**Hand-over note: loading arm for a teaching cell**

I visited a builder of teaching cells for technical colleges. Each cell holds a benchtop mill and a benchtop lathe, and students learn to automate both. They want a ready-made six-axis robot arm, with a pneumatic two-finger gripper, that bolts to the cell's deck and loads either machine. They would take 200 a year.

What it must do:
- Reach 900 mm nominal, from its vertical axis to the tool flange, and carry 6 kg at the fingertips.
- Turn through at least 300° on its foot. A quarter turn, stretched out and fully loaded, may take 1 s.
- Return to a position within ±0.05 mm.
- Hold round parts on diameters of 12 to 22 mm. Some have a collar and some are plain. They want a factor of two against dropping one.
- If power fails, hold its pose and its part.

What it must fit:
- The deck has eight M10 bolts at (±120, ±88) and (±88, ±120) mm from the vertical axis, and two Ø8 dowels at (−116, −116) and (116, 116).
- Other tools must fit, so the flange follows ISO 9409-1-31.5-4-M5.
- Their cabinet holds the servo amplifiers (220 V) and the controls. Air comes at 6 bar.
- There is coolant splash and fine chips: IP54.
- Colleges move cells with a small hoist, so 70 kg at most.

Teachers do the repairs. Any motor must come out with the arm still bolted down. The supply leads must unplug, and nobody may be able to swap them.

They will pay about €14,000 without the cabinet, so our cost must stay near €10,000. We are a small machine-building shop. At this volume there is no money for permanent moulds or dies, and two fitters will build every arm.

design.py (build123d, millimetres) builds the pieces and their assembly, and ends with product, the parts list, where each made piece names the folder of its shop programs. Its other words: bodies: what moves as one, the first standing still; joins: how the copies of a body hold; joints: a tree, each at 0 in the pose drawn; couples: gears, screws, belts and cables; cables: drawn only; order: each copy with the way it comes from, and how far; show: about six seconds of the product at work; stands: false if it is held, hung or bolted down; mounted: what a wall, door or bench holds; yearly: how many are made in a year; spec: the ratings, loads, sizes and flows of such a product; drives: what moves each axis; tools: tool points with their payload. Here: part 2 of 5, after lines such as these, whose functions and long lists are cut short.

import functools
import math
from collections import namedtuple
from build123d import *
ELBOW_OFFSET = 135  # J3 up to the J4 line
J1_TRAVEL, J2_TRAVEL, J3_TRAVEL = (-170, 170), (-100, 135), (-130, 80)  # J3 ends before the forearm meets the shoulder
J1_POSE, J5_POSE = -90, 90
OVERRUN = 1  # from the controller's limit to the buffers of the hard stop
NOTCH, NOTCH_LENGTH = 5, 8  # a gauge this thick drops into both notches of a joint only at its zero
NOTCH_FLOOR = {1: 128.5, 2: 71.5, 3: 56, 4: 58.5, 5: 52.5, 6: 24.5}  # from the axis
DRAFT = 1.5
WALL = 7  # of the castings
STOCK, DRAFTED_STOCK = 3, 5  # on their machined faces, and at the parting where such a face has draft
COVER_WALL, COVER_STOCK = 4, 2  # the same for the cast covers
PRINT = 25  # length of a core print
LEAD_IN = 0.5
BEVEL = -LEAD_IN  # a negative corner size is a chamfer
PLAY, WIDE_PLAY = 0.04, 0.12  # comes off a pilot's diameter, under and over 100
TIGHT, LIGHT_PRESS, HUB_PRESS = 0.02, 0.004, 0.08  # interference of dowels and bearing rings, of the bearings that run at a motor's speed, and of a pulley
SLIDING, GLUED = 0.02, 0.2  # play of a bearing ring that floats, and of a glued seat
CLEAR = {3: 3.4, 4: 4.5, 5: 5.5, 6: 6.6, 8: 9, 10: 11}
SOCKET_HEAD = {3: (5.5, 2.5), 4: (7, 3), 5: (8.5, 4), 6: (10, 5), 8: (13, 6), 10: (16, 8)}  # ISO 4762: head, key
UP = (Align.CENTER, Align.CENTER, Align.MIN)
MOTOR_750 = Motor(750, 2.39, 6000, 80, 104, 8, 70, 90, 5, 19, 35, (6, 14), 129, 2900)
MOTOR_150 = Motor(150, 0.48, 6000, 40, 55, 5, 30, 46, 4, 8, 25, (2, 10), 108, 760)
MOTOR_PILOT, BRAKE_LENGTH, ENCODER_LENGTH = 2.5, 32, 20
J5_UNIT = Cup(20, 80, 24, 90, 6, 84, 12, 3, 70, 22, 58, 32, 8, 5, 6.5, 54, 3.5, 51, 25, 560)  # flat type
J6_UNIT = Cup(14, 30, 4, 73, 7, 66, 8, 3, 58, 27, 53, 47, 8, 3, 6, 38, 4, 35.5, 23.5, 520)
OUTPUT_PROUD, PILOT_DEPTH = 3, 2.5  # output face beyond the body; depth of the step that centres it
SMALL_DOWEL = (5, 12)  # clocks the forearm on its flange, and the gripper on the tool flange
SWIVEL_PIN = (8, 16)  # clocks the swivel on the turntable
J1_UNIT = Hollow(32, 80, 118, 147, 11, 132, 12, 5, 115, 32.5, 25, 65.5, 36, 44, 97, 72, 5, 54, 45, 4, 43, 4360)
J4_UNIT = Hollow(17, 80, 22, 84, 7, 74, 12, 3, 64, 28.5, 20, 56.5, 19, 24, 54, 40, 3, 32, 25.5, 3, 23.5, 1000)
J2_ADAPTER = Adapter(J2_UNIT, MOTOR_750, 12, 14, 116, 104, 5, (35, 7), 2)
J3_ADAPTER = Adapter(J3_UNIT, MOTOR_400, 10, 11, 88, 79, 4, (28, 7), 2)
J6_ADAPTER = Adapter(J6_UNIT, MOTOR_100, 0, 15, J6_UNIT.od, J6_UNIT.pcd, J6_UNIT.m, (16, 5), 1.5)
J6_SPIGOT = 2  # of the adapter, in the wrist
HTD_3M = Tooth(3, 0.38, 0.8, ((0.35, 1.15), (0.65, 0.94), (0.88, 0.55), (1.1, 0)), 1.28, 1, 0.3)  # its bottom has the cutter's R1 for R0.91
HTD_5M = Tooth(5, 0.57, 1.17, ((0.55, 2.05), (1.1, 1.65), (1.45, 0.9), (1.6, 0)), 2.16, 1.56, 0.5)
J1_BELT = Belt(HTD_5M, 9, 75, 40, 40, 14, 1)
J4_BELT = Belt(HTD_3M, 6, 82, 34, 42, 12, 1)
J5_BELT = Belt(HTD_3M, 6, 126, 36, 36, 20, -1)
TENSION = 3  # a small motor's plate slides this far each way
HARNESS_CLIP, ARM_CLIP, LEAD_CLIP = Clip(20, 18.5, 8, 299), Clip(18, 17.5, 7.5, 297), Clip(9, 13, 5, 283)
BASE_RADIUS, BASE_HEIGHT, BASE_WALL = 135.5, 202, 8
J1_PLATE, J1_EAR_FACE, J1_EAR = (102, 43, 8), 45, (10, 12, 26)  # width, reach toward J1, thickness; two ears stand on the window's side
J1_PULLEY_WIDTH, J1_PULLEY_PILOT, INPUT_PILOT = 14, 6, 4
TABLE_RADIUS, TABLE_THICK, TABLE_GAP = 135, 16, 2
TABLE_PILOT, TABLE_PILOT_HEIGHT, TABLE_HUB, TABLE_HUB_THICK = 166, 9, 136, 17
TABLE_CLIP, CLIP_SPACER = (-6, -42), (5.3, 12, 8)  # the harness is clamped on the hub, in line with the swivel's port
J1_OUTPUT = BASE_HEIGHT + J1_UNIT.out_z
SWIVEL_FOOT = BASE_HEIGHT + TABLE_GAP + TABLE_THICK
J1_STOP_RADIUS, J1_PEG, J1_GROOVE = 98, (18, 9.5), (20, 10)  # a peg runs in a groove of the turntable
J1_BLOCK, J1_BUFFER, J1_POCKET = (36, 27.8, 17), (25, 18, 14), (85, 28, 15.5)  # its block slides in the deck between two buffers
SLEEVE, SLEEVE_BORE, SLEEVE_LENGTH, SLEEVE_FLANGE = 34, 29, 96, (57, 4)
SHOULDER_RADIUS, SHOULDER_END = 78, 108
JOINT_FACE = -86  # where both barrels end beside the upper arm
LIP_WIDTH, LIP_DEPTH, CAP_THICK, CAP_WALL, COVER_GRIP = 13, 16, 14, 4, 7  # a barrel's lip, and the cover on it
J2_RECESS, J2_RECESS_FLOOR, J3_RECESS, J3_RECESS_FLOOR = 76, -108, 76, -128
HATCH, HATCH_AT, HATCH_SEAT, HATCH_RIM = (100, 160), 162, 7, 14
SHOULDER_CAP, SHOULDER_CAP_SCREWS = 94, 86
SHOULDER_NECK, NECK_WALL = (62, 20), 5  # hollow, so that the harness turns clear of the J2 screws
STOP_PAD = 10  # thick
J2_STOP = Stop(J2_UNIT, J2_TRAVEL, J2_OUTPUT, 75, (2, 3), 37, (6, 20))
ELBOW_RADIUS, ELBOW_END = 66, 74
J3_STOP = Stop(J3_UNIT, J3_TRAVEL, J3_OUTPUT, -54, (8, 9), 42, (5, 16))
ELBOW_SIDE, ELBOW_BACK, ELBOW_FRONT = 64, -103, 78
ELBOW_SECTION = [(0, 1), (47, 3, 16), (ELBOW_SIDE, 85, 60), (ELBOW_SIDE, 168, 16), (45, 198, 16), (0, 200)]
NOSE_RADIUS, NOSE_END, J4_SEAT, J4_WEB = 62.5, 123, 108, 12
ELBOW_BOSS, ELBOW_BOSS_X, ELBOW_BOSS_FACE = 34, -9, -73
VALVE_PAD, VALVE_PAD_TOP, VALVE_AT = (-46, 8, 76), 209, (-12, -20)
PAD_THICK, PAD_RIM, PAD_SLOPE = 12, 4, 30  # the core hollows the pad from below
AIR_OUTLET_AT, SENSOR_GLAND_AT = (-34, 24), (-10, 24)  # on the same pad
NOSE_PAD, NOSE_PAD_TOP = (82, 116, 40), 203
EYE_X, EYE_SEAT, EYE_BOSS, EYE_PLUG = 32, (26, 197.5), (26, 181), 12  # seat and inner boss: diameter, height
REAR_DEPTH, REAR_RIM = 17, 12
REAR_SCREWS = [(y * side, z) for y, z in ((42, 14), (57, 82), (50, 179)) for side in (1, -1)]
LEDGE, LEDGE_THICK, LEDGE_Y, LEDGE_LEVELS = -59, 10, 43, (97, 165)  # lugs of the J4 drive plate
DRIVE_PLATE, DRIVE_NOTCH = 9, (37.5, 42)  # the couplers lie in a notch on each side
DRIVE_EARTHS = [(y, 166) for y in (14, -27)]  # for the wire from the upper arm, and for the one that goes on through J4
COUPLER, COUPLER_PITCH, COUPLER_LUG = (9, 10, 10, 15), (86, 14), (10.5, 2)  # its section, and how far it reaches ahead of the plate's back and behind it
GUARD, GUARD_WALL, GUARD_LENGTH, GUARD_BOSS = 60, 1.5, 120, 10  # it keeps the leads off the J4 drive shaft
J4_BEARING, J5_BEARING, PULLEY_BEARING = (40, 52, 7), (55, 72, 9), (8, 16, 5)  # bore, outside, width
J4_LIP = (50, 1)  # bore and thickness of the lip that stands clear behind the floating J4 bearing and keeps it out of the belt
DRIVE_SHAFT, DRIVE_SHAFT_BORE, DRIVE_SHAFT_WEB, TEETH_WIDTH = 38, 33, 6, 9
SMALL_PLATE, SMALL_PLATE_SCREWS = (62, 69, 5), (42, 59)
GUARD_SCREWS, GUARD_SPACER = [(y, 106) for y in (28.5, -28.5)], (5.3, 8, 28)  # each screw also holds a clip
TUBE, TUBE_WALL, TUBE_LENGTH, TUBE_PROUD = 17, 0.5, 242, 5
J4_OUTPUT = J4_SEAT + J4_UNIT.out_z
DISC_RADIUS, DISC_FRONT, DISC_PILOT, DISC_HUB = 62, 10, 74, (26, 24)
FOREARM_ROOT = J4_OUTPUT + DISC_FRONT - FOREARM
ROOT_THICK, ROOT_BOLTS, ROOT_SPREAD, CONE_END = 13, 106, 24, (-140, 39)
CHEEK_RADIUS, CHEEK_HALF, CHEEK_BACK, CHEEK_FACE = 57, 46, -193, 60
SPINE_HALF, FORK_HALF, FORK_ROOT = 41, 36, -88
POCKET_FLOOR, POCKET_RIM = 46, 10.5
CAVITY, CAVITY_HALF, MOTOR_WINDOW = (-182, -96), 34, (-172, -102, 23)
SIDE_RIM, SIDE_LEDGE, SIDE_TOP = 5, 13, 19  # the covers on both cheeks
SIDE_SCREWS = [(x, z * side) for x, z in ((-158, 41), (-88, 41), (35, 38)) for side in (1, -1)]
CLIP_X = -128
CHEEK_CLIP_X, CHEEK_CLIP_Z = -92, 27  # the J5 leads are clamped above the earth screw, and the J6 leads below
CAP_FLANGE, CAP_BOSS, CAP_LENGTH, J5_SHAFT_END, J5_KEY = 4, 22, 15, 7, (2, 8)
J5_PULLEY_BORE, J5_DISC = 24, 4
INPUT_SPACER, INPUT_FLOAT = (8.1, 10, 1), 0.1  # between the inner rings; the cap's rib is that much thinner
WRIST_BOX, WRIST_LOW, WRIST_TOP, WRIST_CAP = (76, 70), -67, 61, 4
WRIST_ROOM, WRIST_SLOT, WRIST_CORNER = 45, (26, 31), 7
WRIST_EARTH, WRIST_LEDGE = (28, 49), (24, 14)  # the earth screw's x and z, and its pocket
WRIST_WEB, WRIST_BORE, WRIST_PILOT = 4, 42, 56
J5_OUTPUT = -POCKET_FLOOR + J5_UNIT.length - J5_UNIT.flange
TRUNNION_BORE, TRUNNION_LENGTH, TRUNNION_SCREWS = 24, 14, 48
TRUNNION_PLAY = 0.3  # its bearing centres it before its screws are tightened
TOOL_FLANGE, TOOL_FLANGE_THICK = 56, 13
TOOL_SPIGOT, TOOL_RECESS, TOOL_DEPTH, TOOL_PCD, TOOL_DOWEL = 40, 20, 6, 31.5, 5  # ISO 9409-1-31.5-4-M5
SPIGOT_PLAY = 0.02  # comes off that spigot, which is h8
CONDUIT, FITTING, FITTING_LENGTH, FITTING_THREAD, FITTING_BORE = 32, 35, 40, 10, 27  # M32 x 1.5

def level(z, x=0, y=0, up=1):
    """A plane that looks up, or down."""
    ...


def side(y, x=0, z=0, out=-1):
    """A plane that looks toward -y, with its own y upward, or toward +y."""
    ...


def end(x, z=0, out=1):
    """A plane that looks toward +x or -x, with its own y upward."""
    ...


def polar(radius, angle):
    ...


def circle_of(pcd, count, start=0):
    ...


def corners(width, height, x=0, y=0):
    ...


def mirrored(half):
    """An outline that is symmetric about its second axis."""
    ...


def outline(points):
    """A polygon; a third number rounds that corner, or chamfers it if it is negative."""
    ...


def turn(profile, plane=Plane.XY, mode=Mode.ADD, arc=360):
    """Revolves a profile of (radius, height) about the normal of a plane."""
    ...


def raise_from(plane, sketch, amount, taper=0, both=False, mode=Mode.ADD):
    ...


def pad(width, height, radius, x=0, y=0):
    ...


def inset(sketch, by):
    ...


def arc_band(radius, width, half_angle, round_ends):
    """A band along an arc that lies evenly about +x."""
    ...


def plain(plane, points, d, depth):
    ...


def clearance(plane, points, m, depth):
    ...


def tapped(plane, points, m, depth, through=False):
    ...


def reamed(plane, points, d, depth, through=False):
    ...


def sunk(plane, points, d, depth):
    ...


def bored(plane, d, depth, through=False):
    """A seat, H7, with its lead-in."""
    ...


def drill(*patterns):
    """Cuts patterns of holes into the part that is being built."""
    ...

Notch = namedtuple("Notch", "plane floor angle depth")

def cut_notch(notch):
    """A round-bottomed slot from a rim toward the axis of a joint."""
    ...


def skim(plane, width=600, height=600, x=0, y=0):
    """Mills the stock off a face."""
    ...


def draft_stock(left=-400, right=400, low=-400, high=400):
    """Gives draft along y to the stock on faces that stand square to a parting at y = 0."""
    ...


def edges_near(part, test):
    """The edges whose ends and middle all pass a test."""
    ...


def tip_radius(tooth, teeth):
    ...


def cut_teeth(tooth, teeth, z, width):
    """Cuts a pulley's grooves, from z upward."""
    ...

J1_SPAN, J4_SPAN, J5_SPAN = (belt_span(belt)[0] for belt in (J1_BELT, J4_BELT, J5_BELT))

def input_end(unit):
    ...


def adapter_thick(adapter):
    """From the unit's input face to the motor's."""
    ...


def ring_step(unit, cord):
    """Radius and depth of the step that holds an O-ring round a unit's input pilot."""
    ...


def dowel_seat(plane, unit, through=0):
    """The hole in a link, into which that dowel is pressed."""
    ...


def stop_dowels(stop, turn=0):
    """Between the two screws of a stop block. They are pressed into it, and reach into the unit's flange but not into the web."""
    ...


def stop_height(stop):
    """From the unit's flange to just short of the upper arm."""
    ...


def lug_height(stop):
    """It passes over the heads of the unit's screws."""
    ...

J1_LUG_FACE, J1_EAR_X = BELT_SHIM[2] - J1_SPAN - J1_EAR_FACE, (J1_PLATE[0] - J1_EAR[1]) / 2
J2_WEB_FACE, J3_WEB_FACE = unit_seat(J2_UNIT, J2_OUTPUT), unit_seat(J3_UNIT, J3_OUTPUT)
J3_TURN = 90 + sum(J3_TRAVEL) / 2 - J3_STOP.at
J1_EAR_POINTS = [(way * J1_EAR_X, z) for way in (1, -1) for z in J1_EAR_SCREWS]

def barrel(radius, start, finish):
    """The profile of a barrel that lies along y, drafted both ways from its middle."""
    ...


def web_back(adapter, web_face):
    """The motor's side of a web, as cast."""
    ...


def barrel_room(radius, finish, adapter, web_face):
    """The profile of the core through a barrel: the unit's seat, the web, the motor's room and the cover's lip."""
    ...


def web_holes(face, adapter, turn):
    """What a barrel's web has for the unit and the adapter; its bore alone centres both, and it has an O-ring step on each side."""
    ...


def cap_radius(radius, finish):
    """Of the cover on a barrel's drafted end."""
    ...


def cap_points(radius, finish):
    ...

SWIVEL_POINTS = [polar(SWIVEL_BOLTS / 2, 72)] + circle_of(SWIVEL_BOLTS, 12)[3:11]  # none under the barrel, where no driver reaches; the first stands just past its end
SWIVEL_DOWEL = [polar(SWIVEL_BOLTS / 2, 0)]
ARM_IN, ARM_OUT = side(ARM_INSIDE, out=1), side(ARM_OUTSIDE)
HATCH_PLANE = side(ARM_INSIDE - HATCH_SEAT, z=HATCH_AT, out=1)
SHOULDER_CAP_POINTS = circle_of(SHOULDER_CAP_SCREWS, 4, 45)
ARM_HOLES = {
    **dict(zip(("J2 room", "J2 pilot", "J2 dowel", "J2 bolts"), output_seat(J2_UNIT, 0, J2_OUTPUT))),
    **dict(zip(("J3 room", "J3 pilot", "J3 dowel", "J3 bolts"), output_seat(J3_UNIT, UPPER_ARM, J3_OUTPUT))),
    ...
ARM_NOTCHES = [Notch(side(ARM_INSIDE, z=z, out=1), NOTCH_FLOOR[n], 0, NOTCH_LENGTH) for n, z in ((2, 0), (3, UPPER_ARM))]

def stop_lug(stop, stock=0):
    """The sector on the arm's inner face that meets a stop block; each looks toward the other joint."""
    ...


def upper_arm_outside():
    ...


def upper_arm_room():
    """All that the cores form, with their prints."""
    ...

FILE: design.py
def make_upper_arm():
    with BuildPart() as arm:
        add(upper_arm_outside())
        add(upper_arm_room(), mode=Mode.SUBTRACT)
        raise_from(ARM_IN, outline(corners(600, 900)), lug_height(J2_STOP) + 2 * STOCK, mode=Mode.SUBTRACT)
        for stop in (J2_STOP, J3_STOP):
            raise_from(ARM_IN, stop_lug(stop), lug_height(stop))
        skim(ARM_OUT, height=900)
        raise_from(HATCH_PLANE, pad(*HATCH, 18), HATCH_SEAT, mode=Mode.SUBTRACT)
        drill(*ARM_HOLES.values())
        for notch in ARM_NOTCHES:
            cut_notch(notch)
    return arm.part


# ================================================================ Elbow housing
ELBOW_AXIS, NOSE_AXIS = side(0, out=1), end(0, ELBOW_OFFSET)
ELBOW_JOINT, ELBOW_CAP = side(JOINT_FACE), ELBOW_AXIS.offset(ELBOW_END)
ELBOW_REAR, ELBOW_NOSE = end(ELBOW_BACK, out=-1), NOSE_AXIS.offset(NOSE_END)
ELBOW_PORT = side(ELBOW_BOSS_FACE, ELBOW_BOSS_X, ELBOW_OFFSET)
LEDGE_POINTS = [(y, z) for y in (-LEDGE_Y, LEDGE_Y) for z in LEDGE_LEVELS]
LEDGE_FACES = [pad(2 * LEDGE_Y + 17, 30, 8.5, y=LEDGE_LEVELS[0]), outline(mirrored([(LEDGE_Y + y, LEDGE_LEVELS[1] + z, 8.5) for y, z in ((8.5, -15), (8.5, -1), (-1.5, 15))]))]
VALVE_POINTS = [(VALVE_AT[0] - 9, VALVE_AT[1] + y) for y in (-8, 8)]
NOSE_CLIP = [(sum(NOSE_PAD[:2]) / 2, 10)]
ELBOW_HOLES = {
    **web_holes(side(J3_WEB_FACE), J3_ADAPTER, J3_TURN),
    "fitting": tapped(ELBOW_PORT, [(0, 0)], 32, WALL - ELBOW_BOSS_FACE - ELBOW_SIDE, True),
    "cover": tapped(ELBOW_CAP, cap_points(ELBOW_RADIUS, ELBOW_END), 4, 9),
    "nose recess": bored(ELBOW_NOSE, J4_UNIT.od + 4, NOSE_END - J4_SEAT),
    "nose bore": bored(NOSE_AXIS.offset(J4_SEAT), J4_UNIT.body, J4_WEB, True),
    "nose": tapped(NOSE_AXIS.offset(J4_SEAT), circle_of(J4_UNIT.pcd, J4_UNIT.n), J4_UNIT.m, J4_WEB, True),
    "rear": tapped(ELBOW_REAR, REAR_SCREWS, 4, 9),
    "ledge": tapped(end(LEDGE, out=-1), LEDGE_POINTS, 5, LEDGE_THICK, True),
    "valve": tapped(level(VALVE_PAD_TOP), VALVE_POINTS, 3, 8),
    "glands": tapped(level(VALVE_PAD_TOP), [AIR_OUTLET_AT, SENSOR_GLAND_AT], 12, 19, True),
    "clip": tapped(level(NOSE_PAD_TOP), NOSE_CLIP, 4, 7),
    "eye seat": sunk(level(EYE_SEAT[1] + STOCK), [(EYE_X, 0)], EYE_SEAT[0], STOCK),
    "eye": tapped(level(EYE_SEAT[1]), [(EYE_X, 0)], 10, EYE_SEAT[1] - EYE_BOSS[1], True),
}
ELBOW_NOTCH, NOSE_NOTCH = Notch(ELBOW_JOINT, NOTCH_FLOOR[3], 0, NOTCH_LENGTH), Notch(ELBOW_NOSE, NOTCH_FLOOR[4], 180, NOTCH_LENGTH)


def elbow_section(wall=0):
    return inset(outline(mirrored(ELBOW_SECTION)), wall)


def elbow_shell(wall, back, front):
    """The deep box, which runs out into the round nose and down into the barrel."""
    chest = [(back - 20, -20), (ELBOW_RADIUS - 12 - wall, -20), (ELBOW_FRONT - wall, 76), (ELBOW_FRONT - wall, ELBOW_OFFSET), (back - 20, ELBOW_OFFSET)]
    nose = [(0, back - 20), (86 - wall, back - 20), (86 - wall, 36), (NOSE_RADIUS - wall, J4_SEAT - wall * 2.5, 30), (NOSE_RADIUS - wall, front), (0, front)]
    with BuildPart() as shell:
        raise_from(side(0), outline(chest), ELBOW_SIDE + 5, taper=2, both=True)
        turn(nose, NOSE_AXIS)
        raise_from(end(back), elbow_section(wall), front - back + 1, mode=Mode.INTERSECT)
    return shell.part


def top_pad(size, top):
    """A raised pad on the elbow's top: from, to, width."""
    raise_from(side(0), outline([(size[0] - 3, 188), (size[1] + 3, 188), (size[1], top + STOCK, 2), (size[0], top + STOCK, 2)]), size[2] / 2, taper=DRAFT, both=True)


@functools.cache
def elbow_outside():
    with BuildPart() as elbow:
        add(elbow_shell(0, ELBOW_BACK - DRAFTED_STOCK - 1, NOSE_END + DRAFTED_STOCK + 1))
        draft_stock(ELBOW_BACK - DRAFTED_STOCK, NOSE_END + DRAFTED_STOCK)
        turn(barrel(ELBOW_RADIUS, JOINT_FACE - STOCK, ELBOW_END + STOCK), ELBOW_AXIS)
        fillet(elbow.edges(Select.NEW), 6)
        turn([(0, -14), (ELBOW_BOSS + 3, -14), (ELBOW_BOSS - 1, STOCK), (0, STOCK)], ELBOW_PORT)
        fillet(elbow.edges(Select.NEW), 4)
        for size, top in ((VALVE_PAD, VALVE_PAD_TOP), (NOSE_PAD, NOSE_PAD_TOP)):
            top_pad(size, top)
            fillet(elbow.edges(Select.NEW), 3)
    return elbow.part


@functools.cache
def elbow_room():
    """All that the core forms, with its prints."""
    rough, recess = J4_UNIT.body / 2 - STOCK, J4_UNIT.od / 2 - 1
    with BuildPart() as room:
        add(elbow_shell(WALL, ELBOW_BACK + LIP_DEPTH, NOSE_END))
        split(bisect_by=end(J4_SEAT - J4_WEB), keep=Keep.BOTTOM)
        raise_from(end(ELBOW_BACK - STOCK - PRINT), elbow_section(REAR_RIM), PRINT + STOCK + LIP_DEPTH + 1)
        back = web_back(J3_ADAPTER, J3_WEB_FACE)
        turn([(0, JOINT_FACE), (ELBOW_RADIUS - 2, JOINT_FACE), (ELBOW_RADIUS - 2, back), (0, back)], ELBOW_AXIS, Mode.SUBTRACT)
        for y, z in LEDGE_POINTS:
            raise_from(end(LEDGE - STOCK), pad(36, 18, 8, x=y + math.copysign(9, y), y=z), LEDGE_THICK + STOCK, mode=Mode.SUBTRACT)
        hollow = pad(VALVE_PAD[1] - VALVE_PAD[0] - 2 * PAD_RIM, VALVE_PAD[2] - 2 * PAD_RIM, 5)
        raise_from(level(VALVE_PAD_TOP - PAD_THICK, sum(VALVE_PAD[:2]) / 2, up=-1), hollow, WALL, taper=-PAD_SLOPE)
        with Locations((EYE_X, 0, EYE_BOSS[1])):
            Cone(EYE_BOSS[0] / 2 - 3, EYE_BOSS[0] / 2 + 3, EYE_SEAT[1] - EYE_BOSS[1], align=UP, mode=Mode.SUBTRACT)
        turn(barrel_room(ELBOW_RADIUS, ELBOW_END, J3_ADAPTER, J3_WEB_FACE), ELBOW_AXIS)
        turn([(0, ELBOW_FRONT), (rough, ELBOW_FRONT), (rough, J4_SEAT + STOCK), (recess, J4_SEAT + STOCK), (recess, NOSE_END + PRINT), (0, NOSE_END + PRINT + 3)], NOSE_AXIS)
    return room.part


def make_elbow_housing():
    with BuildPart() as elbow:
        add(elbow_outside())
        add(elbow_room(), mode=Mode.SUBTRACT)
        for face in (ELBOW_JOINT, ELBOW_CAP, ELBOW_REAR, ELBOW_NOSE, level(VALVE_PAD_TOP)):
            skim(face)
        skim(ELBOW_PORT, 100, 100)
        skim(level(NOSE_PAD_TOP, x=NOSE_CLIP[0][0]), 80, 80)
        for face in LEDGE_FACES:
            raise_from(end(LEDGE, out=-1), face, STOCK, mode=Mode.SUBTRACT)
        drill(*ELBOW_HOLES.values())
        cut_notch(ELBOW_NOTCH)
        cut_notch(NOSE_NOTCH)
    return elbow.part


# ================================================================ Forearm
ROOT_FACE = end(FOREARM_ROOT, out=-1)
ROOT_POINTS = [polar(ROOT_BOLTS / 2, middle + k * ROOT_SPREAD) for middle in (90, 270) for k in (-1, 0, 1)]
ROOT_DOWEL = [polar(ROOT_BOLTS / 2, 0)]
SCALLOP, SCALLOP_LENGTH = 11, 72
SCALLOP_PLAN = pad(SCALLOP_LENGTH, SCALLOP + 6, 3.5)  # room for the root's screw heads and their key
SCALLOP_FLOORS = [level(z - math.copysign(SCALLOP / 2, z), FOREARM_ROOT + ROOT_THICK + SCALLOP_LENGTH / 2, y, math.copysign(1, z)) for y, z in ROOT_POINTS]
FORK = pad(200, 2 * FORK_HALF, 11, x=FORK_ROOT + 100)
J5_PLATE_POINTS = corners(*SMALL_PLATE_SCREWS, x=-J5_SPAN)
FOREARM_CLIP = [(CLIP_X, 10)]
FOREARM_HOLES = {
    "pilot": bored(ROOT_FACE, DISC_PILOT, 4),
    "bolts": clearance(ROOT_FACE, ROOT_POINTS, 5, ROOT_THICK),
    "dowel": reamed(ROOT_FACE, [(-y, z) for y, z in ROOT_DOWEL], SMALL_DOWEL[0], SMALL_DOWEL[1] / 2 + 1),
    "unit bore": bored(side(-POCKET_FLOOR), J5_UNIT.body, POCKET_FLOOR - FORK_HALF, True),
    "unit": tapped(side(-POCKET_FLOOR), circle_of(J5_UNIT.pcd, J5_UNIT.n, 15), J5_UNIT.m, POCKET_FLOOR - FORK_HALF, True),
    "motor plate": tapped(side(-POCKET_FLOOR), J5_PLATE_POINTS, 4, POCKET_FLOOR - FORK_HALF, True),
    "bearing seat": bored(side(POCKET_FLOOR, out=1), J5_BEARING[1] - TIGHT, POCKET_FLOOR - FORK_HALF - 2),
    "bearing shoulder": plain(side(FORK_HALF + 2, out=1), [(0, 0)], J5_UNIT.body, 2),
    "lead clips": tapped(side(POCKET_FLOOR, out=1), [(CHEEK_CLIP_X, way * (CHEEK_CLIP_Z - LEAD_CLIP.screw)) for way in (1, -1)], 5, 9.5),
    "earth": tapped(side(POCKET_FLOOR, out=1), [(CHEEK_CLIP_X, 0)], 5, 9),
    "near cover": tapped(side(-CHEEK_FACE), SIDE_SCREWS, 3, 7),
    "far cover": tapped(side(CHEEK_FACE, out=1), SIDE_SCREWS, 3, 7),
    "clip seat": sunk(level(SPINE_HALF + STOCK + 1), FOREARM_CLIP, 20, 2),
    "clip": tapped(level(SPINE_HALF + STOCK - 1), FOREARM_CLIP, 4, SPINE_HALF + STOCK - 1 - CAVITY_HALF, True),
}
CHEEK_NOTCH = Notch(side(CHEEK_FACE, out=1), NOTCH_FLOOR[5], 0, CHEEK_FACE - FORK_HALF)


def cheek(less=0):
    """The keyhole outline of the forearm's sides."""
    half, back = CHEEK_HALF - less, CHEEK_BACK + less
    with BuildSketch() as shape:
        add(outline([(back, 0), (back + 3, -half, 34 - less), (0, -half), (0, half), (back + 3, half, 34 - less)]))
        Circle(CHEEK_RADIUS - less)
        fillet([v for v in shape.vertices() if -CHEEK_RADIUS < v.X < -1], 20 + less)
    return shape.sketch


@functools.cache
def forearm_outside():
    raw = CHEEK_FACE + STOCK
    with BuildPart() as forearm:
        raise_from(side(0), cheek(), raw + 1, both=True)
        waist = mirrored([(raw + 1, 0), (raw - 1, CHEEK_RADIUS + 2), (FORK_HALF - 2, CHEEK_RADIUS + 2), (FORK_HALF - 3, CHEEK_HALF + 1), (FORK_HALF - 10, SPINE_HALF, 6), (0, SPINE_HALF)])
        raise_from(end(CHEEK_BACK - 1), outline([p for p in waist if p[0]] + [(y, -z, *r) for y, z, *r in waist[-2:0:-1] if y]), 300, mode=Mode.INTERSECT)
        for up in (1, -1):
            raise_from(level(0, up=up), inset(FORK, STOCK), CHEEK_RADIUS + 3, taper=-1, mode=Mode.SUBTRACT)
        turn([(0, FOREARM_ROOT - STOCK - 2), (DISC_RADIUS, FOREARM_ROOT - STOCK + 1), (DISC_RADIUS, FOREARM_ROOT + ROOT_THICK, 10), CONE_END[::-1], (0, CONE_END[0])], end(0))
        with Locations((*FOREARM_CLIP[0], SPINE_HALF - 3)):
            Cone(10, 7, STOCK + 4, align=UP)
    return forearm.part


@functools.cache
def forearm_room():
    """All that the core forms, with its prints."""
    start, finish, half = MOTOR_WINDOW
    with BuildPart() as room:
        raise_from(side(0), pad(CAVITY[1] - CAVITY[0], 2 * CAVITY_HALF, 6, x=sum(CAVITY) / 2), FORK_HALF, both=True)
        fillet(edges_near(room.part, lambda p: abs(p.Y) > FORK_HALF - 0.01), 3)
        raise_from(side(0), outline([(start, 0), (start + 1, -half, 6), (finish - 1, -half, 6), (finish, 0), (finish - 1, half, 6), (start + 1, half, 6)]), POCKET_FLOOR + STOCK, both=True)
        for out in (-1, 1):
            raise_from(side(out * (POCKET_FLOOR + STOCK), out=out), cheek(POCKET_RIM + STOCK), CHEEK_FACE - POCKET_FLOOR + PRINT)
        turn([(0, FOREARM_ROOT - PRINT - 6), (CAVITY_HALF - 1, FOREARM_ROOT - PRINT - 3), (CAVITY_HALF - 1, CAVITY[0] + 8), (0, CAVITY[0] + 8)], end(0))
    return room.part


def make_forearm():
    with BuildPart() as forearm:
        add(forearm_outside())
        add(forearm_room(), mode=Mode.SUBTRACT)
        skim(ROOT_FACE)
        raise_from(level(0), FORK, CHEEK_RADIUS + 1, both=True, mode=Mode.SUBTRACT)
        for out in (-1, 1):
            skim(side(out * CHEEK_FACE, out=out), 300, 200, x=CHEEK_BACK - 2 + 150)
            raise_from(side(out * POCKET_FLOOR, out=out), cheek(POCKET_RIM), CHEEK_FACE - POCKET_FLOOR, mode=Mode.SUBTRACT)
        for floor in SCALLOP_FLOORS:
            raise_from(floor, SCALLOP_PLAN, DISC_RADIUS, mode=Mode.SUBTRACT)
        drill(*FOREARM_HOLES.values())
        cut_notch(CHEEK_NOTCH)
    return forearm.part


# ================================================================ Cast covers
SIDE_COVER_HOLES = {
    "screws": clearance(level(0, up=-1), SIDE_SCREWS, 3, SIDE_RIM),
    "seats": sunk(level(SIDE_RIM), SIDE_SCREWS, 7, 1),
}
REAR_COVER_HOLES = {
    "screws": clearance(level(0, up=-1), [(y, -z) for y, z in REAR_SCREWS], 4, REAR_DEPTH),
    "seats": sunk(level(REAR_DEPTH), REAR_SCREWS, 8, REAR_DEPTH - COVER_GRIP),
}


@functools.cache
def forearm_cover_outside():
    with BuildPart() as cover:
        loft([level(-COVER_STOCK) * cheek(0), level(SIDE_RIM) * cheek(0.4)], ruled=True)
        loft([level(SIDE_RIM) * cheek(POCKET_RIM), level(SIDE_LEDGE) * cheek(POCKET_RIM + 3)], ruled=True)
        loft([level(SIDE_LEDGE) * cheek(POCKET_RIM + 8), level(SIDE_TOP) * cheek(POCKET_RIM + 11)], ruled=True)
        fillet(cover.edges().group_by(Axis.Z)[-1], 2)
        for z in (SIDE_RIM, SIDE_LEDGE):
            fillet(cover.faces().filter_by(Plane.XY).sort_by(lambda face: abs(face.center().Z - z))[0].inner_wires()[0].edges(), 2)
    return cover.part


@functools.cache
def forearm_cover_room():
    """All that the core forms, with its print."""
    sections = ((-COVER_STOCK - 10, 4.5), (-COVER_STOCK, 4), (SIDE_LEDGE - 5, 6), (SIDE_LEDGE - 3.5, 12), (SIDE_TOP - COVER_WALL, 14))
    with BuildPart() as room:
        loft([level(z) * cheek(POCKET_RIM + less) for z, less in sections], ruled=True)
    return room.part


def make_forearm_cover():
    with BuildPart() as cover:
        add(forearm_cover_outside())
        add(forearm_cover_room(), mode=Mode.SUBTRACT)
        skim(level(0, up=-1))
        drill(*SIDE_COVER_HOLES.values())
    return cover.part


@functools.cache
def rear_cover_outside():
    with BuildPart() as cover:
        loft([level(-COVER_STOCK) * elbow_section(), level(COVER_GRIP) * elbow_section(0.5), level(REAR_DEPTH) * elbow_section(10)], ruled=True)
        fillet(cover.edges().group_by(Axis.Z)[-1], 5)
    return cover.part


@functools.cache
def rear_cover_room():
    """All that the core forms, with its print."""
    sections = ((-COVER_STOCK - 10, 0.5), (-COVER_STOCK, 0), (REAR_DEPTH - COVER_WALL, 2))
    with BuildPart() as room:
        loft([level(z) * elbow_section(REAR_RIM + less) for z, less in sections], ruled=True)
        fillet(room.edges().group_by(Axis.Z)[-1], 2)
    return room.part


def make_rear_cover():
    with BuildPart() as cover:
        add(rear_cover_outside())
        add(rear_cover_room(), mode=Mode.SUBTRACT)
        skim(level(0, up=-1))
        drill(*REAR_COVER_HOLES.values())
    return cover.part


# ================================================================ Turned pieces
def turned(profile, holes, notch=None):
    """A turned piece with its holes."""
    with BuildPart() as piece:
        turn(profile)
        drill(*holes.values())
        if notch:
            cut_notch(notch)
    return piece.part


def under(z):
    return level(z, up=-1)


def from_below(points):
    """The same points, for a plane that looks down."""
    return [(x, -y) for x, y in points]


TABLE_LOW, TABLE_TOP = BASE_HEIGHT + TABLE_GAP - J1_OUTPUT, SWIVEL_FOOT - J1_OUTPUT
TURNTABLE = [
    (SLEEVE / 2, 2), (J1_UNIT.shaft / 2 + 2, 2), (J1_UNIT.shaft / 2 + 2, 0), (J1_UNIT.out / 2, 0), (J1_UNIT.out / 2, -PILOT_DEPTH, BEVEL),
    (J1_UNIT.body / 2 + 1.5, -PILOT_DEPTH), (J1_UNIT.body / 2 + 1.5, TABLE_TOP), (J1_UNIT.od / 2 + 2.5, TABLE_TOP), (J1_UNIT.od / 2 + 2.5, TABLE_LOW, BEVEL),
    (TABLE_RADIUS, TABLE_LOW, -1), (TABLE_RADIUS, TABLE_TOP, BEVEL), ((TABLE_PILOT - WIDE_PLAY) / 2, TABLE_TOP), ((TABLE_PILOT - WIDE_PLAY) / 2, TABLE_TOP + TABLE_PILOT_HEIGHT, -1),
    (TABLE_HUB / 2, TABLE_TOP + TABLE_PILOT_HEIGHT), (TABLE_HUB / 2, TABLE_HUB_THICK, -3), (SLEEVE / 2, TABLE_HUB_THICK, BEVEL)]
SLEEVE_POINTS = circle_of(SLEEVE_FLANGE[0] - 10, 3)
J1_GROOVE_HALF = J1_TRAVEL[1] + OVERRUN - math.degrees((J1_GROOVE[0] - J1_PEG[0]) / 2 / J1_STOP_RADIUS)
TURNTABLE_HOLES = {
    "output": clearance(level(TABLE_HUB_THICK), circle_of(J1_UNIT.out_pcd, J1_UNIT.n), J1_UNIT.out_m, TABLE_HUB_THICK),
    "sleeve": tapped(level(TABLE_HUB_THICK), SLEEVE_POINTS, 4, 7.5),
    "clip": tapped(level(TABLE_HUB_THICK), [(TABLE_CLIP[0], TABLE_CLIP[1] - HARNESS_CLIP.screw)], 5, 8),
    "swivel": tapped(under(TABLE_LOW), from_below(SWIVEL_POINTS), 8, TABLE_THICK, True),
    "dowel": reamed(level(TABLE_TOP), SWIVEL_DOWEL, SWIVEL_PIN[0] - TIGHT, SWIVEL_PIN[1] / 2),
    "output dowel": dowel_seat(level(TABLE_HUB_THICK), J1_UNIT, TABLE_HUB_THICK),
}
TABLE_NOTCH = Notch(under(TABLE_LOW), NOTCH_FLOOR[1], 0, NOTCH_LENGTH)


def stop_groove():
    return arc_band(J1_STOP_RADIUS, J1_GROOVE[0], J1_GROOVE_HALF, True)


def make_turntable():
    with BuildPart() as table:
        turn(TURNTABLE)
        raise_from(level(TABLE_LOW), stop_groove(), J1_GROOVE[1], mode=Mode.SUBTRACT)
        drill(*TURNTABLE_HOLES.values())
        cut_notch(TABLE_NOTCH)
    return table.part


CABLE_SLEEVE = [(SLEEVE_BORE / 2, -SLEEVE_LENGTH, 1.5), (SLEEVE / 2 - 0.05, -SLEEVE_LENGTH, BEVEL), (SLEEVE / 2 - 0.05, 0), (SLEEVE_FLANGE[0] / 2, 0),
                (SLEEVE_FLANGE[0] / 2, SLEEVE_FLANGE[1], BEVEL), (SLEEVE_BORE / 2, SLEEVE_FLANGE[1], 3)]
CABLE_SLEEVE_HOLES = {"screws": clearance(level(SLEEVE_FLANGE[1]), SLEEVE_POINTS, 4, SLEEVE_FLANGE[1])}


def make_cable_sleeve():
    return turned(CABLE_SLEEVE, CABLE_SLEEVE_HOLES)


J1_TIP, J1_WEB = tip_radius(HTD_5M, J1_BELT.driven), J1_PULLEY_WIDTH - J1_PULLEY_PILOT
J1_PULLEY = [(J1_UNIT.bore / 2, 0, BEVEL), (J1_TIP, 0, BEVEL), (J1_TIP, J1_PULLEY_WIDTH), (J1_UNIT.end / 2, J1_PULLEY_WIDTH, BEVEL), (J1_UNIT.end / 2, J1_WEB), (J1_UNIT.bore / 2, J1_WEB)]
J1_PULLEY_HOLES = {"screws": clearance(under(0), circle_of(J1_UNIT.end_pcd, 6), J1_UNIT.end_m, J1_WEB)}


def make_j1_pulley():
    """It has no flange, so that the belt slides up onto it; the motor's pulley guides the belt."""
    with BuildPart() as pulley:
        turn(J1_PULLEY)
        cut_teeth(HTD_5M, J1_BELT.driven, 0, J1_PULLEY_WIDTH)
        drill(*J1_PULLEY_HOLES.values())
    return pulley.part


def adapter_top(a):
    """The face round the shaft seal, just clear of the unit's spigot."""
    return a.unit.spigot - a.web if a.web else -a.unit.spigot - 0.5


def seal_floor(a):
    return adapter_top(a) - 0.5 - a.seal[1]

def adapter_profile(a):
    """The unit's face is z = 0; the motor comes from below. A spigot centres it in a barrel's web, or a recess on the unit itself."""
    low, top, pilot, (ring, ring_depth) = -adapter_thick(a), adapter_top(a), a.unit.pilot / 2, ring_step(a.unit, a.ring)
    if a.web:
        outside = [(a.od / 2, low, BEVEL), (a.od / 2, -a.web, BEVEL), (pilot - PLAY / 2, -a.web), (pilot - PLAY / 2, top, BEVEL)]
    else:
        outside = [((WRIST_PILOT - PLAY) / 2, low, BEVEL), ((WRIST_PILOT - PLAY) / 2, low + J6_SPIGOT), (a.od / 2, low + J6_SPIGOT, BEVEL), (a.od / 2, 0, BEVEL),
                   (ring, 0), (ring, -ring_depth), (pilot, -ring_depth, -0.3), (pilot, top)]
    return [(a.motor.pilot / 2, low, BEVEL), *outside, (a.seal[0] / 2, top, BEVEL), (a.seal[0] / 2, seal_floor(a)), (a.motor.shaft / 2 + 2, seal_floor(a)),
            (a.motor.shaft / 2 + 2, low + MOTOR_PILOT + 0.5), (a.motor.pilot / 2, low + MOTOR_PILOT + 0.5)]


J6_HOLDERS = circle_of(J6_UNIT.pcd, 2, 90)  # two screws keep the unit on its adapter until both are bolted to the wrist
J6_NOTCH = Notch(level(0), J6_UNIT.od / 2 - 4, 180, NOTCH_LENGTH)


def adapter_holes(a):
    back = under(-adapter_thick(a))
    holes = {"motor": tapped(back, circle_of(a.motor.pcd, 4, 45), a.motor.m, min(2 * a.motor.m + 0.5, a.flange - 4.5))}
    if a.web:
        return {**holes, "web": clearance(back, circle_of(a.pcd, 4), a.m, a.flange)}
    return {**holes, "unit": clearance(level(0), circle_of(a.pcd, a.unit.n, 22.5), a.m, a.flange - J6_SPIGOT), "holders": tapped(level(0), J6_HOLDERS, a.m, 7)}


def make_j2_adapter():
    return turned(adapter_profile(J2_ADAPTER), adapter_holes(J2_ADAPTER))


def make_j3_adapter():
    return turned(adapter_profile(J3_ADAPTER), adapter_holes(J3_ADAPTER))


def make_j6_adapter():
    return turned(adapter_profile(J6_ADAPTER), adapter_holes(J6_ADAPTER), J6_NOTCH)


def barrel_cover_profile(radius, finish):
    rim = cap_radius(radius, finish)
    return [(0, CAP_THICK - CAP_WALL), (rim - LIP_WIDTH, CAP_THICK - CAP_WALL, 2), (rim - LIP_WIDTH, 0), (rim, 0, BEVEL), (rim, CAP_THICK, -1.5), (0, CAP_THICK)]


def barrel_cover_holes(radius, finish):
    return {"screws": clearance(level(CAP_THICK), cap_points(radius, finish), 4, CAP_THICK), "seats": sunk(level(CAP_THICK), cap_points(radius, finish), 8, CAP_THICK - COVER_GRIP)}


def make_shoulder_cover():
    return turned(barrel_cover_profile(SHOULDER_RADIUS, SHOULDER_END), barrel_cover_holes(SHOULDER_RADIUS, SHOULDER_END))


def make_elbow_cover():
    return turned(barrel_cover_profile(ELBOW_RADIUS, ELBOW_END), barrel_cover_holes(ELBOW_RADIUS, ELBOW_END))


CAP_RIM, NECK_RADIUS, NECK_FLOOR = 5, SHOULDER_NECK[0] / 2, SHOULDER_NECK[1] - FITTING_THREAD
SHOULDER_CAP_PROFILE = [(0, NECK_FLOOR), (NECK_RADIUS - NECK_WALL, NECK_FLOOR, 2), (NECK_RADIUS - NECK_WALL, -CAP_RIM, 3), ((J2_RECESS - 2 * PLAY) / 2, -CAP_RIM, BEVEL),
                        ((J2_RECESS - 2 * PLAY) / 2, 0), (SHOULDER_CAP / 2 + 1, 0), (SHOULDER_CAP / 2 + 1, CAP_RIM, -1), (NECK_RADIUS, CAP_RIM, 2),
                        (NECK_RADIUS, SHOULDER_NECK[1], -2), (0, SHOULDER_NECK[1])]
SHOULDER_CAP_HOLES = {"screws": clearance(level(CAP_RIM), SHOULDER_CAP_POINTS, 4, CAP_RIM), "fitting": tapped(level(SHOULDER_NECK[1]), [(0, 0)], 32, FITTING_THREAD, True)}


def make_shoulder_cap():
    return turned(SHOULDER_CAP_PROFILE, SHOULDER_CAP_HOLES)


J4_MOTOR_FACE = LEDGE - DRIVE_PLATE
SHAFT_FRONT = J4_SEAT + input_end(J4_UNIT)
SHAFT_COLLAR, SHAFT_REAR = LEDGE - SHAFT_FRONT, J4_MOTOR_FACE - J4_BELT.height - TEETH_WIDTH / 2 - SHAFT_FRONT
J4_TIP, J4_JOURNAL = tip_radius(HTD_3M, J4_BELT.driven), (J4_BEARING[0] + LIGHT_PRESS) / 2  # k5; the fit tightens as the aluminium warms, so the bearing has C3 clearance
J4_SHAFT = [(DRIVE_SHAFT_BORE / 2, SHAFT_REAR, BEVEL), (J4_TIP, SHAFT_REAR), (J4_TIP, SHAFT_COLLAR - J4_BEARING[2] - 2), (J4_JOURNAL, SHAFT_COLLAR - J4_BEARING[2] - 1),
            (J4_JOURNAL, SHAFT_COLLAR), (J4_JOURNAL + 1.5, SHAFT_COLLAR), (J4_JOURNAL + 1.5, SHAFT_COLLAR + 5), (DRIVE_SHAFT / 2, SHAFT_COLLAR + 10),
            (DRIVE_SHAFT / 2, INPUT_PILOT, BEVEL), (J4_UNIT.end / 2, INPUT_PILOT, BEVEL), (J4_UNIT.end / 2, 0), (J4_UNIT.bore / 2, 0),
            (J4_UNIT.bore / 2, -DRIVE_SHAFT_WEB), (DRIVE_SHAFT_BORE / 2, -DRIVE_SHAFT_WEB)]
J4_SHAFT_HOLES = {"screws": clearance(level(0), circle_of(J4_UNIT.end_pcd, 6), J4_UNIT.end_m, DRIVE_SHAFT_WEB)}


def make_j4_drive_shaft():
    with BuildPart() as shaft:
        turn(J4_SHAFT)
        cut_teeth(HTD_3M, J4_BELT.driven, SHAFT_REAR, TEETH_WIDTH)
        drill(*J4_SHAFT_HOLES.values())
    return shaft.part


DISC_BACK, DISC_SPIGOT = NOSE_END + 1 - J4_OUTPUT, DISC_FRONT + 2
FOREARM_DISC = [((TUBE + GLUED) / 2, 2, BEVEL), (J4_UNIT.shaft / 2 + 1.5, 2), (J4_UNIT.shaft / 2 + 1.5, 0), (J4_UNIT.out / 2, 0), (J4_UNIT.out / 2, -PILOT_DEPTH, BEVEL),
                (J4_UNIT.body / 2 + 1, -PILOT_DEPTH), (J4_UNIT.body / 2 + 1, DISC_BACK), (DISC_RADIUS, DISC_BACK, BEVEL), (DISC_RADIUS, DISC_FRONT, BEVEL),
                ((DISC_PILOT - PLAY) / 2, DISC_FRONT), ((DISC_PILOT - PLAY) / 2, DISC_SPIGOT, BEVEL), (DISC_HUB[0] / 2, DISC_SPIGOT),
                (DISC_HUB[0] / 2, DISC_HUB[1], -1), ((TUBE + GLUED) / 2, DISC_HUB[1], BEVEL)]
FOREARM_DISC_HOLES = {
    "output": clearance(level(DISC_SPIGOT), circle_of(J4_UNIT.out_pcd, J4_UNIT.n), J4_UNIT.out_m, DISC_SPIGOT),
    "forearm": tapped(level(DISC_FRONT), ROOT_POINTS, 5, DISC_FRONT - DISC_BACK, True),
    "dowel": reamed(level(DISC_FRONT), ROOT_DOWEL, SMALL_DOWEL[0] - TIGHT, SMALL_DOWEL[1] / 2),
    "output dowel": dowel_seat(level(DISC_SPIGOT), J4_UNIT, DISC_SPIGOT),
}
DISC_NOTCH = Notch(level(DISC_FRONT), NOTCH_FLOOR[4], NOSE_NOTCH.angle, DISC_FRONT - DISC_BACK)


def make_forearm_flange():
    return turned(FOREARM_DISC, FOREARM_DISC_HOLES, DISC_NOTCH)


def sawn_tube(d, wall, length):
    with BuildPart() as tube:
        with BuildSketch():
            Circle(d / 2)
            Circle(d / 2 - wall, mode=Mode.SUBTRACT)
        extrude(amount=length)
    return tube.part


def make_cable_tube():
    return sawn_tube(TUBE, TUBE_WALL, TUBE_LENGTH)


def make_shaft_guard():
    return sawn_tube(GUARD, GUARD_WALL, GUARD_LENGTH)


J5_RING, CAP_RECESS = 1.5, J5_UNIT.spigot + 0.5
INPUT_SPACER_LOW = -CAP_LENGTH + PULLEY_BEARING[2]
PULLEY_SEATS = (INPUT_SPACER_LOW + INPUT_SPACER[2] - INPUT_FLOAT / 2, INPUT_SPACER_LOW + INPUT_FLOAT / 2)  # the rib between the two outer rings, which slide in their seats
CAP_SEAT, J5_STEP = (PULLEY_BEARING[1] + SLIDING) / 2, ring_step(J5_UNIT, J5_RING)
INPUT_CAP = [(CAP_SEAT, -CAP_LENGTH, -0.3), (CAP_BOSS / 2, -CAP_LENGTH, BEVEL), (CAP_BOSS / 2, -CAP_RECESS - 3), (J5_UNIT.pilot / 2 + 4, -CAP_RECESS - 3),
             (J5_UNIT.pilot / 2 + 7, -CAP_FLANGE), (J5_UNIT.od / 2, -CAP_FLANGE, BEVEL), (J5_UNIT.od / 2, 0, BEVEL), (J5_STEP[0], 0), (J5_STEP[0], -J5_STEP[1]),
             (J5_UNIT.pilot / 2, -J5_STEP[1], -0.3), (J5_UNIT.pilot / 2, -CAP_RECESS), (CAP_SEAT, -CAP_RECESS, -0.3), (CAP_SEAT, PULLEY_SEATS[0]),
             (PULLEY_BEARING[1] / 2 - 1, PULLEY_SEATS[0]), (PULLEY_BEARING[1] / 2 - 1, PULLEY_SEATS[1]), (CAP_SEAT, PULLEY_SEATS[1])]
INPUT_CAP_HOLES = {"screws": clearance(level(0), circle_of(J5_UNIT.pcd, J5_UNIT.n, 15), J5_UNIT.m, CAP_FLANGE)}


def make_j5_input_cap():
    return turned(INPUT_CAP, INPUT_CAP_HOLES)


J5_DISC_LOW, INPUT_JOURNAL = -CAP_LENGTH - 1 - J5_DISC, (PULLEY_BEARING[0] + LIGHT_PRESS) / 2  # the two bearings have C3 clearance, 10 to 18 um, of which this fit takes 3
J5_SHAFT = [(0, J5_DISC_LOW), ((J5_PULLEY_BORE + HUB_PRESS) / 2, J5_DISC_LOW), ((J5_PULLEY_BORE + HUB_PRESS) / 2, -CAP_LENGTH - 1, BEVEL), (PULLEY_BEARING[0] / 2 + 1, -CAP_LENGTH - 1),
            (PULLEY_BEARING[0] / 2 + 1, -CAP_LENGTH), (INPUT_JOURNAL, -CAP_LENGTH), (INPUT_JOURNAL, J5_SHAFT_END, -0.3), (0, J5_SHAFT_END)]
J5_SHAFT_HOLES = {"end": tapped(level(J5_SHAFT_END), [(0, 0)], 3, 7)}


def key_plane(shaft, key, shaft_end):
    """The floor of a keyway that lies toward +x, just short of the shaft's end."""
    return Plane((shaft / 2 - 0.6 * key[0], 0, shaft_end - 1 - key[1] / 2), x_dir=(0, 0, 1), z_dir=(1, 0, 0))


def cut_keyway(shaft, key, shaft_end):
    with BuildSketch(mode=Mode.PRIVATE) as slot:
        SlotOverall(key[1], key[0])
    raise_from(key_plane(shaft, key, shaft_end), slot.sketch, key[0], mode=Mode.SUBTRACT)


def make_j5_input_shaft():
    with BuildPart() as shaft:
        turn(J5_SHAFT)
        drill(*J5_SHAFT_HOLES.values())
        cut_keyway(PULLEY_BEARING[0], J5_KEY, J5_SHAFT_END)
    return shaft.part


J5_TIP, J5_PULLEY_WIDTH = tip_radius(HTD_3M, J5_BELT.driven), 10
J5_PULLEY = [(J5_PULLEY_BORE / 2, 0, BEVEL), (J5_TIP, 0), (J5_TIP, J5_PULLEY_WIDTH), (J5_PULLEY_BORE / 2 - 0.5, J5_PULLEY_WIDTH), (J5_PULLEY_BORE / 2 - 0.5, J5_DISC), (J5_PULLEY_BORE / 2, J5_DISC)]


def make_j5_pulley():
    with BuildPart() as pulley:
        turn(J5_PULLEY)
        cut_teeth(HTD_3M, J5_BELT.driven, 0, J5_PULLEY_WIDTH)
    return pulley.part


J5_JOURNAL = (J5_BEARING[0] - SLIDING) / 2
TRUNNION = [(TRUNNION_BORE / 2, -4, 2), ((WRIST_BORE - TRUNNION_PLAY) / 2, -4, BEVEL), ((WRIST_BORE - TRUNNION_PLAY) / 2, 0), (J5_JOURNAL, 0, BEVEL), (J5_JOURNAL, TRUNNION_LENGTH - 1.5),
            (J5_JOURNAL + 1.5, TRUNNION_LENGTH - 1.5), (J5_JOURNAL + 1.5, TRUNNION_LENGTH, BEVEL), (TRUNNION_BORE / 2, TRUNNION_LENGTH, BEVEL)]
TRUNNION_POINTS = circle_of(TRUNNION_SCREWS, 4, 45)
TRUNNION_HOLES = {"screws": clearance(level(TRUNNION_LENGTH), TRUNNION_POINTS, 3, TRUNNION_LENGTH)}


def make_trunnion():
    return turned(TRUNNION, TRUNNION_HOLES)


TOOL_BASE, OUTPUT_BORE = TOOL_FLANGE_THICK - TOOL_DEPTH, 20
TOOL_PROFILE = [(0, -2), ((OUTPUT_BORE - PLAY) / 2, -2, BEVEL), ((OUTPUT_BORE - PLAY) / 2, 0), (TOOL_FLANGE / 2, 0, BEVEL), (TOOL_FLANGE / 2, TOOL_BASE, BEVEL), ((TOOL_SPIGOT - SPIGOT_PLAY) / 2, TOOL_BASE),
                ((TOOL_SPIGOT - SPIGOT_PLAY) / 2, TOOL_FLANGE_THICK, BEVEL), (TOOL_RECESS / 2, TOOL_FLANGE_THICK, BEVEL), (TOOL_RECESS / 2, TOOL_BASE), (0, TOOL_BASE)]
TOOL_POINTS, TOOL_DOWEL_AT = circle_of(TOOL_PCD, 4, 45), [(-TOOL_PCD / 2, 0)]
TOOL_HOLES = {
    "output": clearance(level(TOOL_BASE), circle_of(J6_UNIT.out_pcd, J6_UNIT.out_n, 22.5), J6_UNIT.out_m, TOOL_BASE),
    "seats": sunk(level(TOOL_BASE), circle_of(J6_UNIT.out_pcd, J6_UNIT.out_n, 22.5), 6, 3.5),
    "tool": tapped(level(TOOL_FLANGE_THICK), TOOL_POINTS, 5, 8),
    "dowel": reamed(level(TOOL_FLANGE_THICK), TOOL_DOWEL_AT, TOOL_DOWEL, 7),
    "output dowel": dowel_seat(level(TOOL_BASE), J6_UNIT, TOOL_BASE),
}
TOOL_NOTCH = Notch(level(TOOL_BASE), NOTCH_FLOOR[6], J6_NOTCH.angle, TOOL_BASE)


def make_tool_flange():
    return turned(TOOL_PROFILE, TOOL_HOLES, TOOL_NOTCH)


# ================================================================ Milled pieces
def slots(points, m):
    """Slots along x, in which a motor plate slides."""
    with BuildSketch() as shape:
        with Locations(*points):
            SlotCenterToCenter(2 * TENSION, CLEAR[m])
    return shape.sketch


def motor_seat(motor, thick):
    return {"pilot": bored(under(0), motor.pilot, thick, True), "motor": tapped(under(0), circle_of(motor.pcd, 4, 45), motor.m, thick, True)}


J1_PLATE_BACK = -J1_EAR_FACE - J1_EAR[0]
LARGE_PLATE_OUTLINE = [(x, way * J1_PLATE[0] / 2, *r) for x, way, *r in ((J1_PLATE_BACK, 1), (J1_PLATE_BACK, -1), (J1_PLATE[1], -1, 12), (J1_PLATE[1], 1, 12))]
LARGE_PLATE_HOLES = {**motor_seat(MOTOR_750, J1_PLATE[2]), "ears": clearance(end(J1_PLATE_BACK, out=-1), J1_EAR_POINTS, 5, J1_EAR[0])}
SMALL_PLATE_SLOTS, SMALL_PLATE_HOLES = corners(*SMALL_PLATE_SCREWS), motor_seat(MOTOR_150, SMALL_PLATE[2])


def make_large_motor_plate():
    """The belt runs toward +x, and draws the ears against their shims; their screws face the base's window."""
    with BuildPart() as plate:
        raise_from(level(0), outline(LARGE_PLATE_OUTLINE), J1_PLATE[2])
        with Locations(*[(J1_PLATE_BACK + J1_EAR[0] / 2, way * J1_EAR_X, J1_PLATE[2]) for way in (1, -1)]):
            Box(*J1_EAR, align=UP)
        drill(*LARGE_PLATE_HOLES.values())
    return plate.part


def small_plate_outline():
    return pad(*SMALL_PLATE[:2], 5)


def make_small_motor_plate():
    with BuildPart() as plate:
        raise_from(level(0), small_plate_outline(), SMALL_PLATE[2])
        raise_from(level(0), slots(SMALL_PLATE_SLOTS, 4), SMALL_PLATE[2], mode=Mode.SUBTRACT)
        drill(*SMALL_PLATE_HOLES.values())
    return plate.part


NOTCH_LOW, NOTCH_HIGH = (ELBOW_OFFSET + way * DRIVE_NOTCH[1] / 2 for way in (-1, 1))
DRIVE_OUTLINE = mirrored([(38, 34, 6), (38, 84, 7), (50, 88, 4), (50, NOTCH_LOW, 3), (DRIVE_NOTCH[0], NOTCH_LOW, 7), (DRIVE_NOTCH[0], NOTCH_HIGH, 7), (50, NOTCH_HIGH, 3), (50, 164, 4), (44, 174, 5)])
J4_PLATE_POINTS = corners(*SMALL_PLATE_SCREWS[::-1], y=ELBOW_OFFSET - J4_SPAN)
COUPLER_POINTS = [(y * COUPLER_PITCH[0] / 2, ELBOW_OFFSET + z * COUPLER_PITCH[1] / 2) for y in (1, -1) for z in (-1, 1)]  # power, then signals
GUARD_SEAT, GUARD_TOP = GUARD - 2 * GUARD_WALL - 2 * GLUED, level(DRIVE_PLATE + GUARD_BOSS, y=ELBOW_OFFSET)
DRIVE_PLATE_HOLES = {
    "bearing seat": bored(GUARD_TOP, J4_BEARING[1] + SLIDING, DRIVE_PLATE + GUARD_BOSS - J4_LIP[1]),
    "bearing lip": plain(level(J4_LIP[1], y=ELBOW_OFFSET), [(0, 0)], *J4_LIP),
    "couplers": tapped(level(DRIVE_PLATE), [(y - math.copysign(COUPLER_LUG[0], y), z) for y, z in COUPLER_POINTS], 3, DRIVE_PLATE, True),
    "earth": tapped(level(DRIVE_PLATE), DRIVE_EARTHS, 5, DRIVE_PLATE, True),
    "belt guard": tapped(level(DRIVE_PLATE), GUARD_SCREWS, 5, DRIVE_PLATE, True),
    "lugs": clearance(level(DRIVE_PLATE), LEDGE_POINTS, 5, DRIVE_PLATE),
    "motor plate": tapped(level(DRIVE_PLATE), J4_PLATE_POINTS, 4, DRIVE_PLATE, True),
}


def drive_window():
    """The motor passes through here."""
    return pad(MOTOR_150.frame + 4, MOTOR_150.frame + 2 * TENSION + 2, 5, y=ELBOW_OFFSET - J4_SPAN)


def make_j4_drive_plate():
    with BuildPart() as plate:
        raise_from(level(0), outline(DRIVE_OUTLINE), DRIVE_PLATE)
        raise_from(GUARD_TOP, disc(GUARD_SEAT), -GUARD_BOSS)
        chamfer(plate.edges().group_by(Axis.Z)[-1], LEAD_IN)
        raise_from(level(0), drive_window(), DRIVE_PLATE, mode=Mode.SUBTRACT)
        drill(*DRIVE_PLATE_HOLES.values())
    return plate.part


def make_j1_stop_block():
    with BuildPart() as block:
        raise_from(level(0), pad(*J1_BLOCK[:2], 3), J1_BLOCK[2])
        raise_from(level(J1_BLOCK[2]), disc(J1_PEG[0]), J1_PEG[1])
        chamfer(block.edges().group_by(Axis.Z)[-1], LEAD_IN)
    return block.part


def pad_size(stop):
    """As wide as the block, and as high as the lug reaches."""
    return stop.unit.od - stop.unit.pcd - 2, STOP_PAD, lug_height(stop) - 1


def pad_places(stop):
    """The face that the lug meets lies on a radius."""
    return [Rot(0, 0, way * stop.half) * Pos(stop.unit.pcd / 2, -way * STOP_PAD / 2, 0) for way in (1, -1)]


def stop_outline(stop):
    width = pad_size(stop)[0]
    with BuildSketch() as shape:
        add(arc_band(stop.unit.pcd / 2, width, stop.half - 1, False))
        with Locations(*pad_places(stop)):
            Rectangle(2 * width, STOP_PAD, mode=Mode.SUBTRACT)
    return shape.sketch


def saddle_floor(stop):
    return level(stop_height(stop) - stop.unit.m)


def stop_holes(stop):
    floor, points = saddle_floor(stop), [polar(stop.unit.pcd / 2, 360 * k / stop.unit.n - stop.at) for k in stop.screws]
    return {"screws": clearance(floor, points, stop.unit.m, floor.origin.Z), "dowels": reamed(floor, stop_dowels(stop), stop.dowel[0] - TIGHT, floor.origin.Z, True)}


def stop_saddle(stop):
    """The cut across a block's middle, in which the screw heads lie."""
    x, y = stop_holes(stop)["screws"].points[-1]
    return pad(42, 2 * math.ceil(y + SOCKET_HEAD[stop.unit.m][0] / 2 + 0.5), 9, x=round(x))


def stop_block(stop):
    with BuildPart() as block:
        raise_from(level(0), stop_outline(stop), stop_height(stop))
        raise_from(saddle_floor(stop), stop_saddle(stop), stop.unit.m, mode=Mode.SUBTRACT)
        drill(*stop_holes(stop).values())
    return block.part


def make_j2_stop_block():
    return stop_block(J2_STOP)


def make_j3_stop_block():
    return stop_block(J3_STOP)


WRIST_NEAR, WRIST_FAR = side(-WRIST_BOX[1] / 2), side(WRIST_BOX[1] / 2, out=1)
WRIST_CAP_POINTS = corners(WRIST_BOX[0] - 15, WRIST_BOX[1] - 15)
J5_POINTS = circle_of(J5_UNIT.out_pcd, J5_UNIT.out_n, 22.5)
WRIST_HOLES = {
    "unit room": bored(WRIST_NEAR, J5_UNIT.body + 1, J5_OUTPUT - PILOT_DEPTH + WRIST_BOX[1] / 2),
    "unit pilot": bored(side(J5_OUTPUT - PILOT_DEPTH), J5_UNIT.out, PILOT_DEPTH),
    "unit": clearance(side(J5_OUTPUT), J5_POINTS, J5_UNIT.out_m, WRIST_WEB),
    "unit dowel": dowel_seat(side(J5_OUTPUT), J5_UNIT),
    "trunnion bore": bored(WRIST_FAR, WRIST_BORE, WRIST_BOX[1] / 2 - J5_OUTPUT - WRIST_WEB),
    "trunnion": tapped(WRIST_FAR, TRUNNION_POINTS, 3, (WRIST_BOX[1] - WRIST_ROOM) / 2 + 1, True),  # right through the room's round corners
    "J6 pilot": bored(under(WRIST_LOW), WRIST_PILOT, J6_SPIGOT + 0.5),
    "J6": tapped(under(WRIST_LOW), circle_of(J6_UNIT.pcd, J6_UNIT.n, 22.5), 3, 11.5),
    "cap": tapped(level(WRIST_TOP), WRIST_CAP_POINTS, 3, 7),
    "earth": tapped(level(WRIST_EARTH[1]), [(WRIST_EARTH[0], 0)], 5, 9),
}
WRIST_NOTCH = Notch(WRIST_FAR, NOTCH_FLOOR[5], J5_POSE, 3)
EARTH_POCKET = pad(*WRIST_LEDGE, 4.5, x=WRIST_EARTH[0] + 6 - WRIST_LEDGE[0] / 2)


def wrist_outline():
    return pad(*WRIST_BOX, 5)


def wrist_room(channel=True):
    """For the J6 motor; above the trunnion it has a channel for the leads."""
    with BuildSketch() as room:
        RectangleRounded(WRIST_ROOM, WRIST_ROOM, WRIST_CORNER)
        if channel:
            Rectangle(*WRIST_SLOT, align=(Align.CENTER, Align.MIN))
            fillet([v for v in room.vertices() if v.Y > WRIST_ROOM / 2 + 1], WRIST_CORNER - 0.5)
    return room.sketch
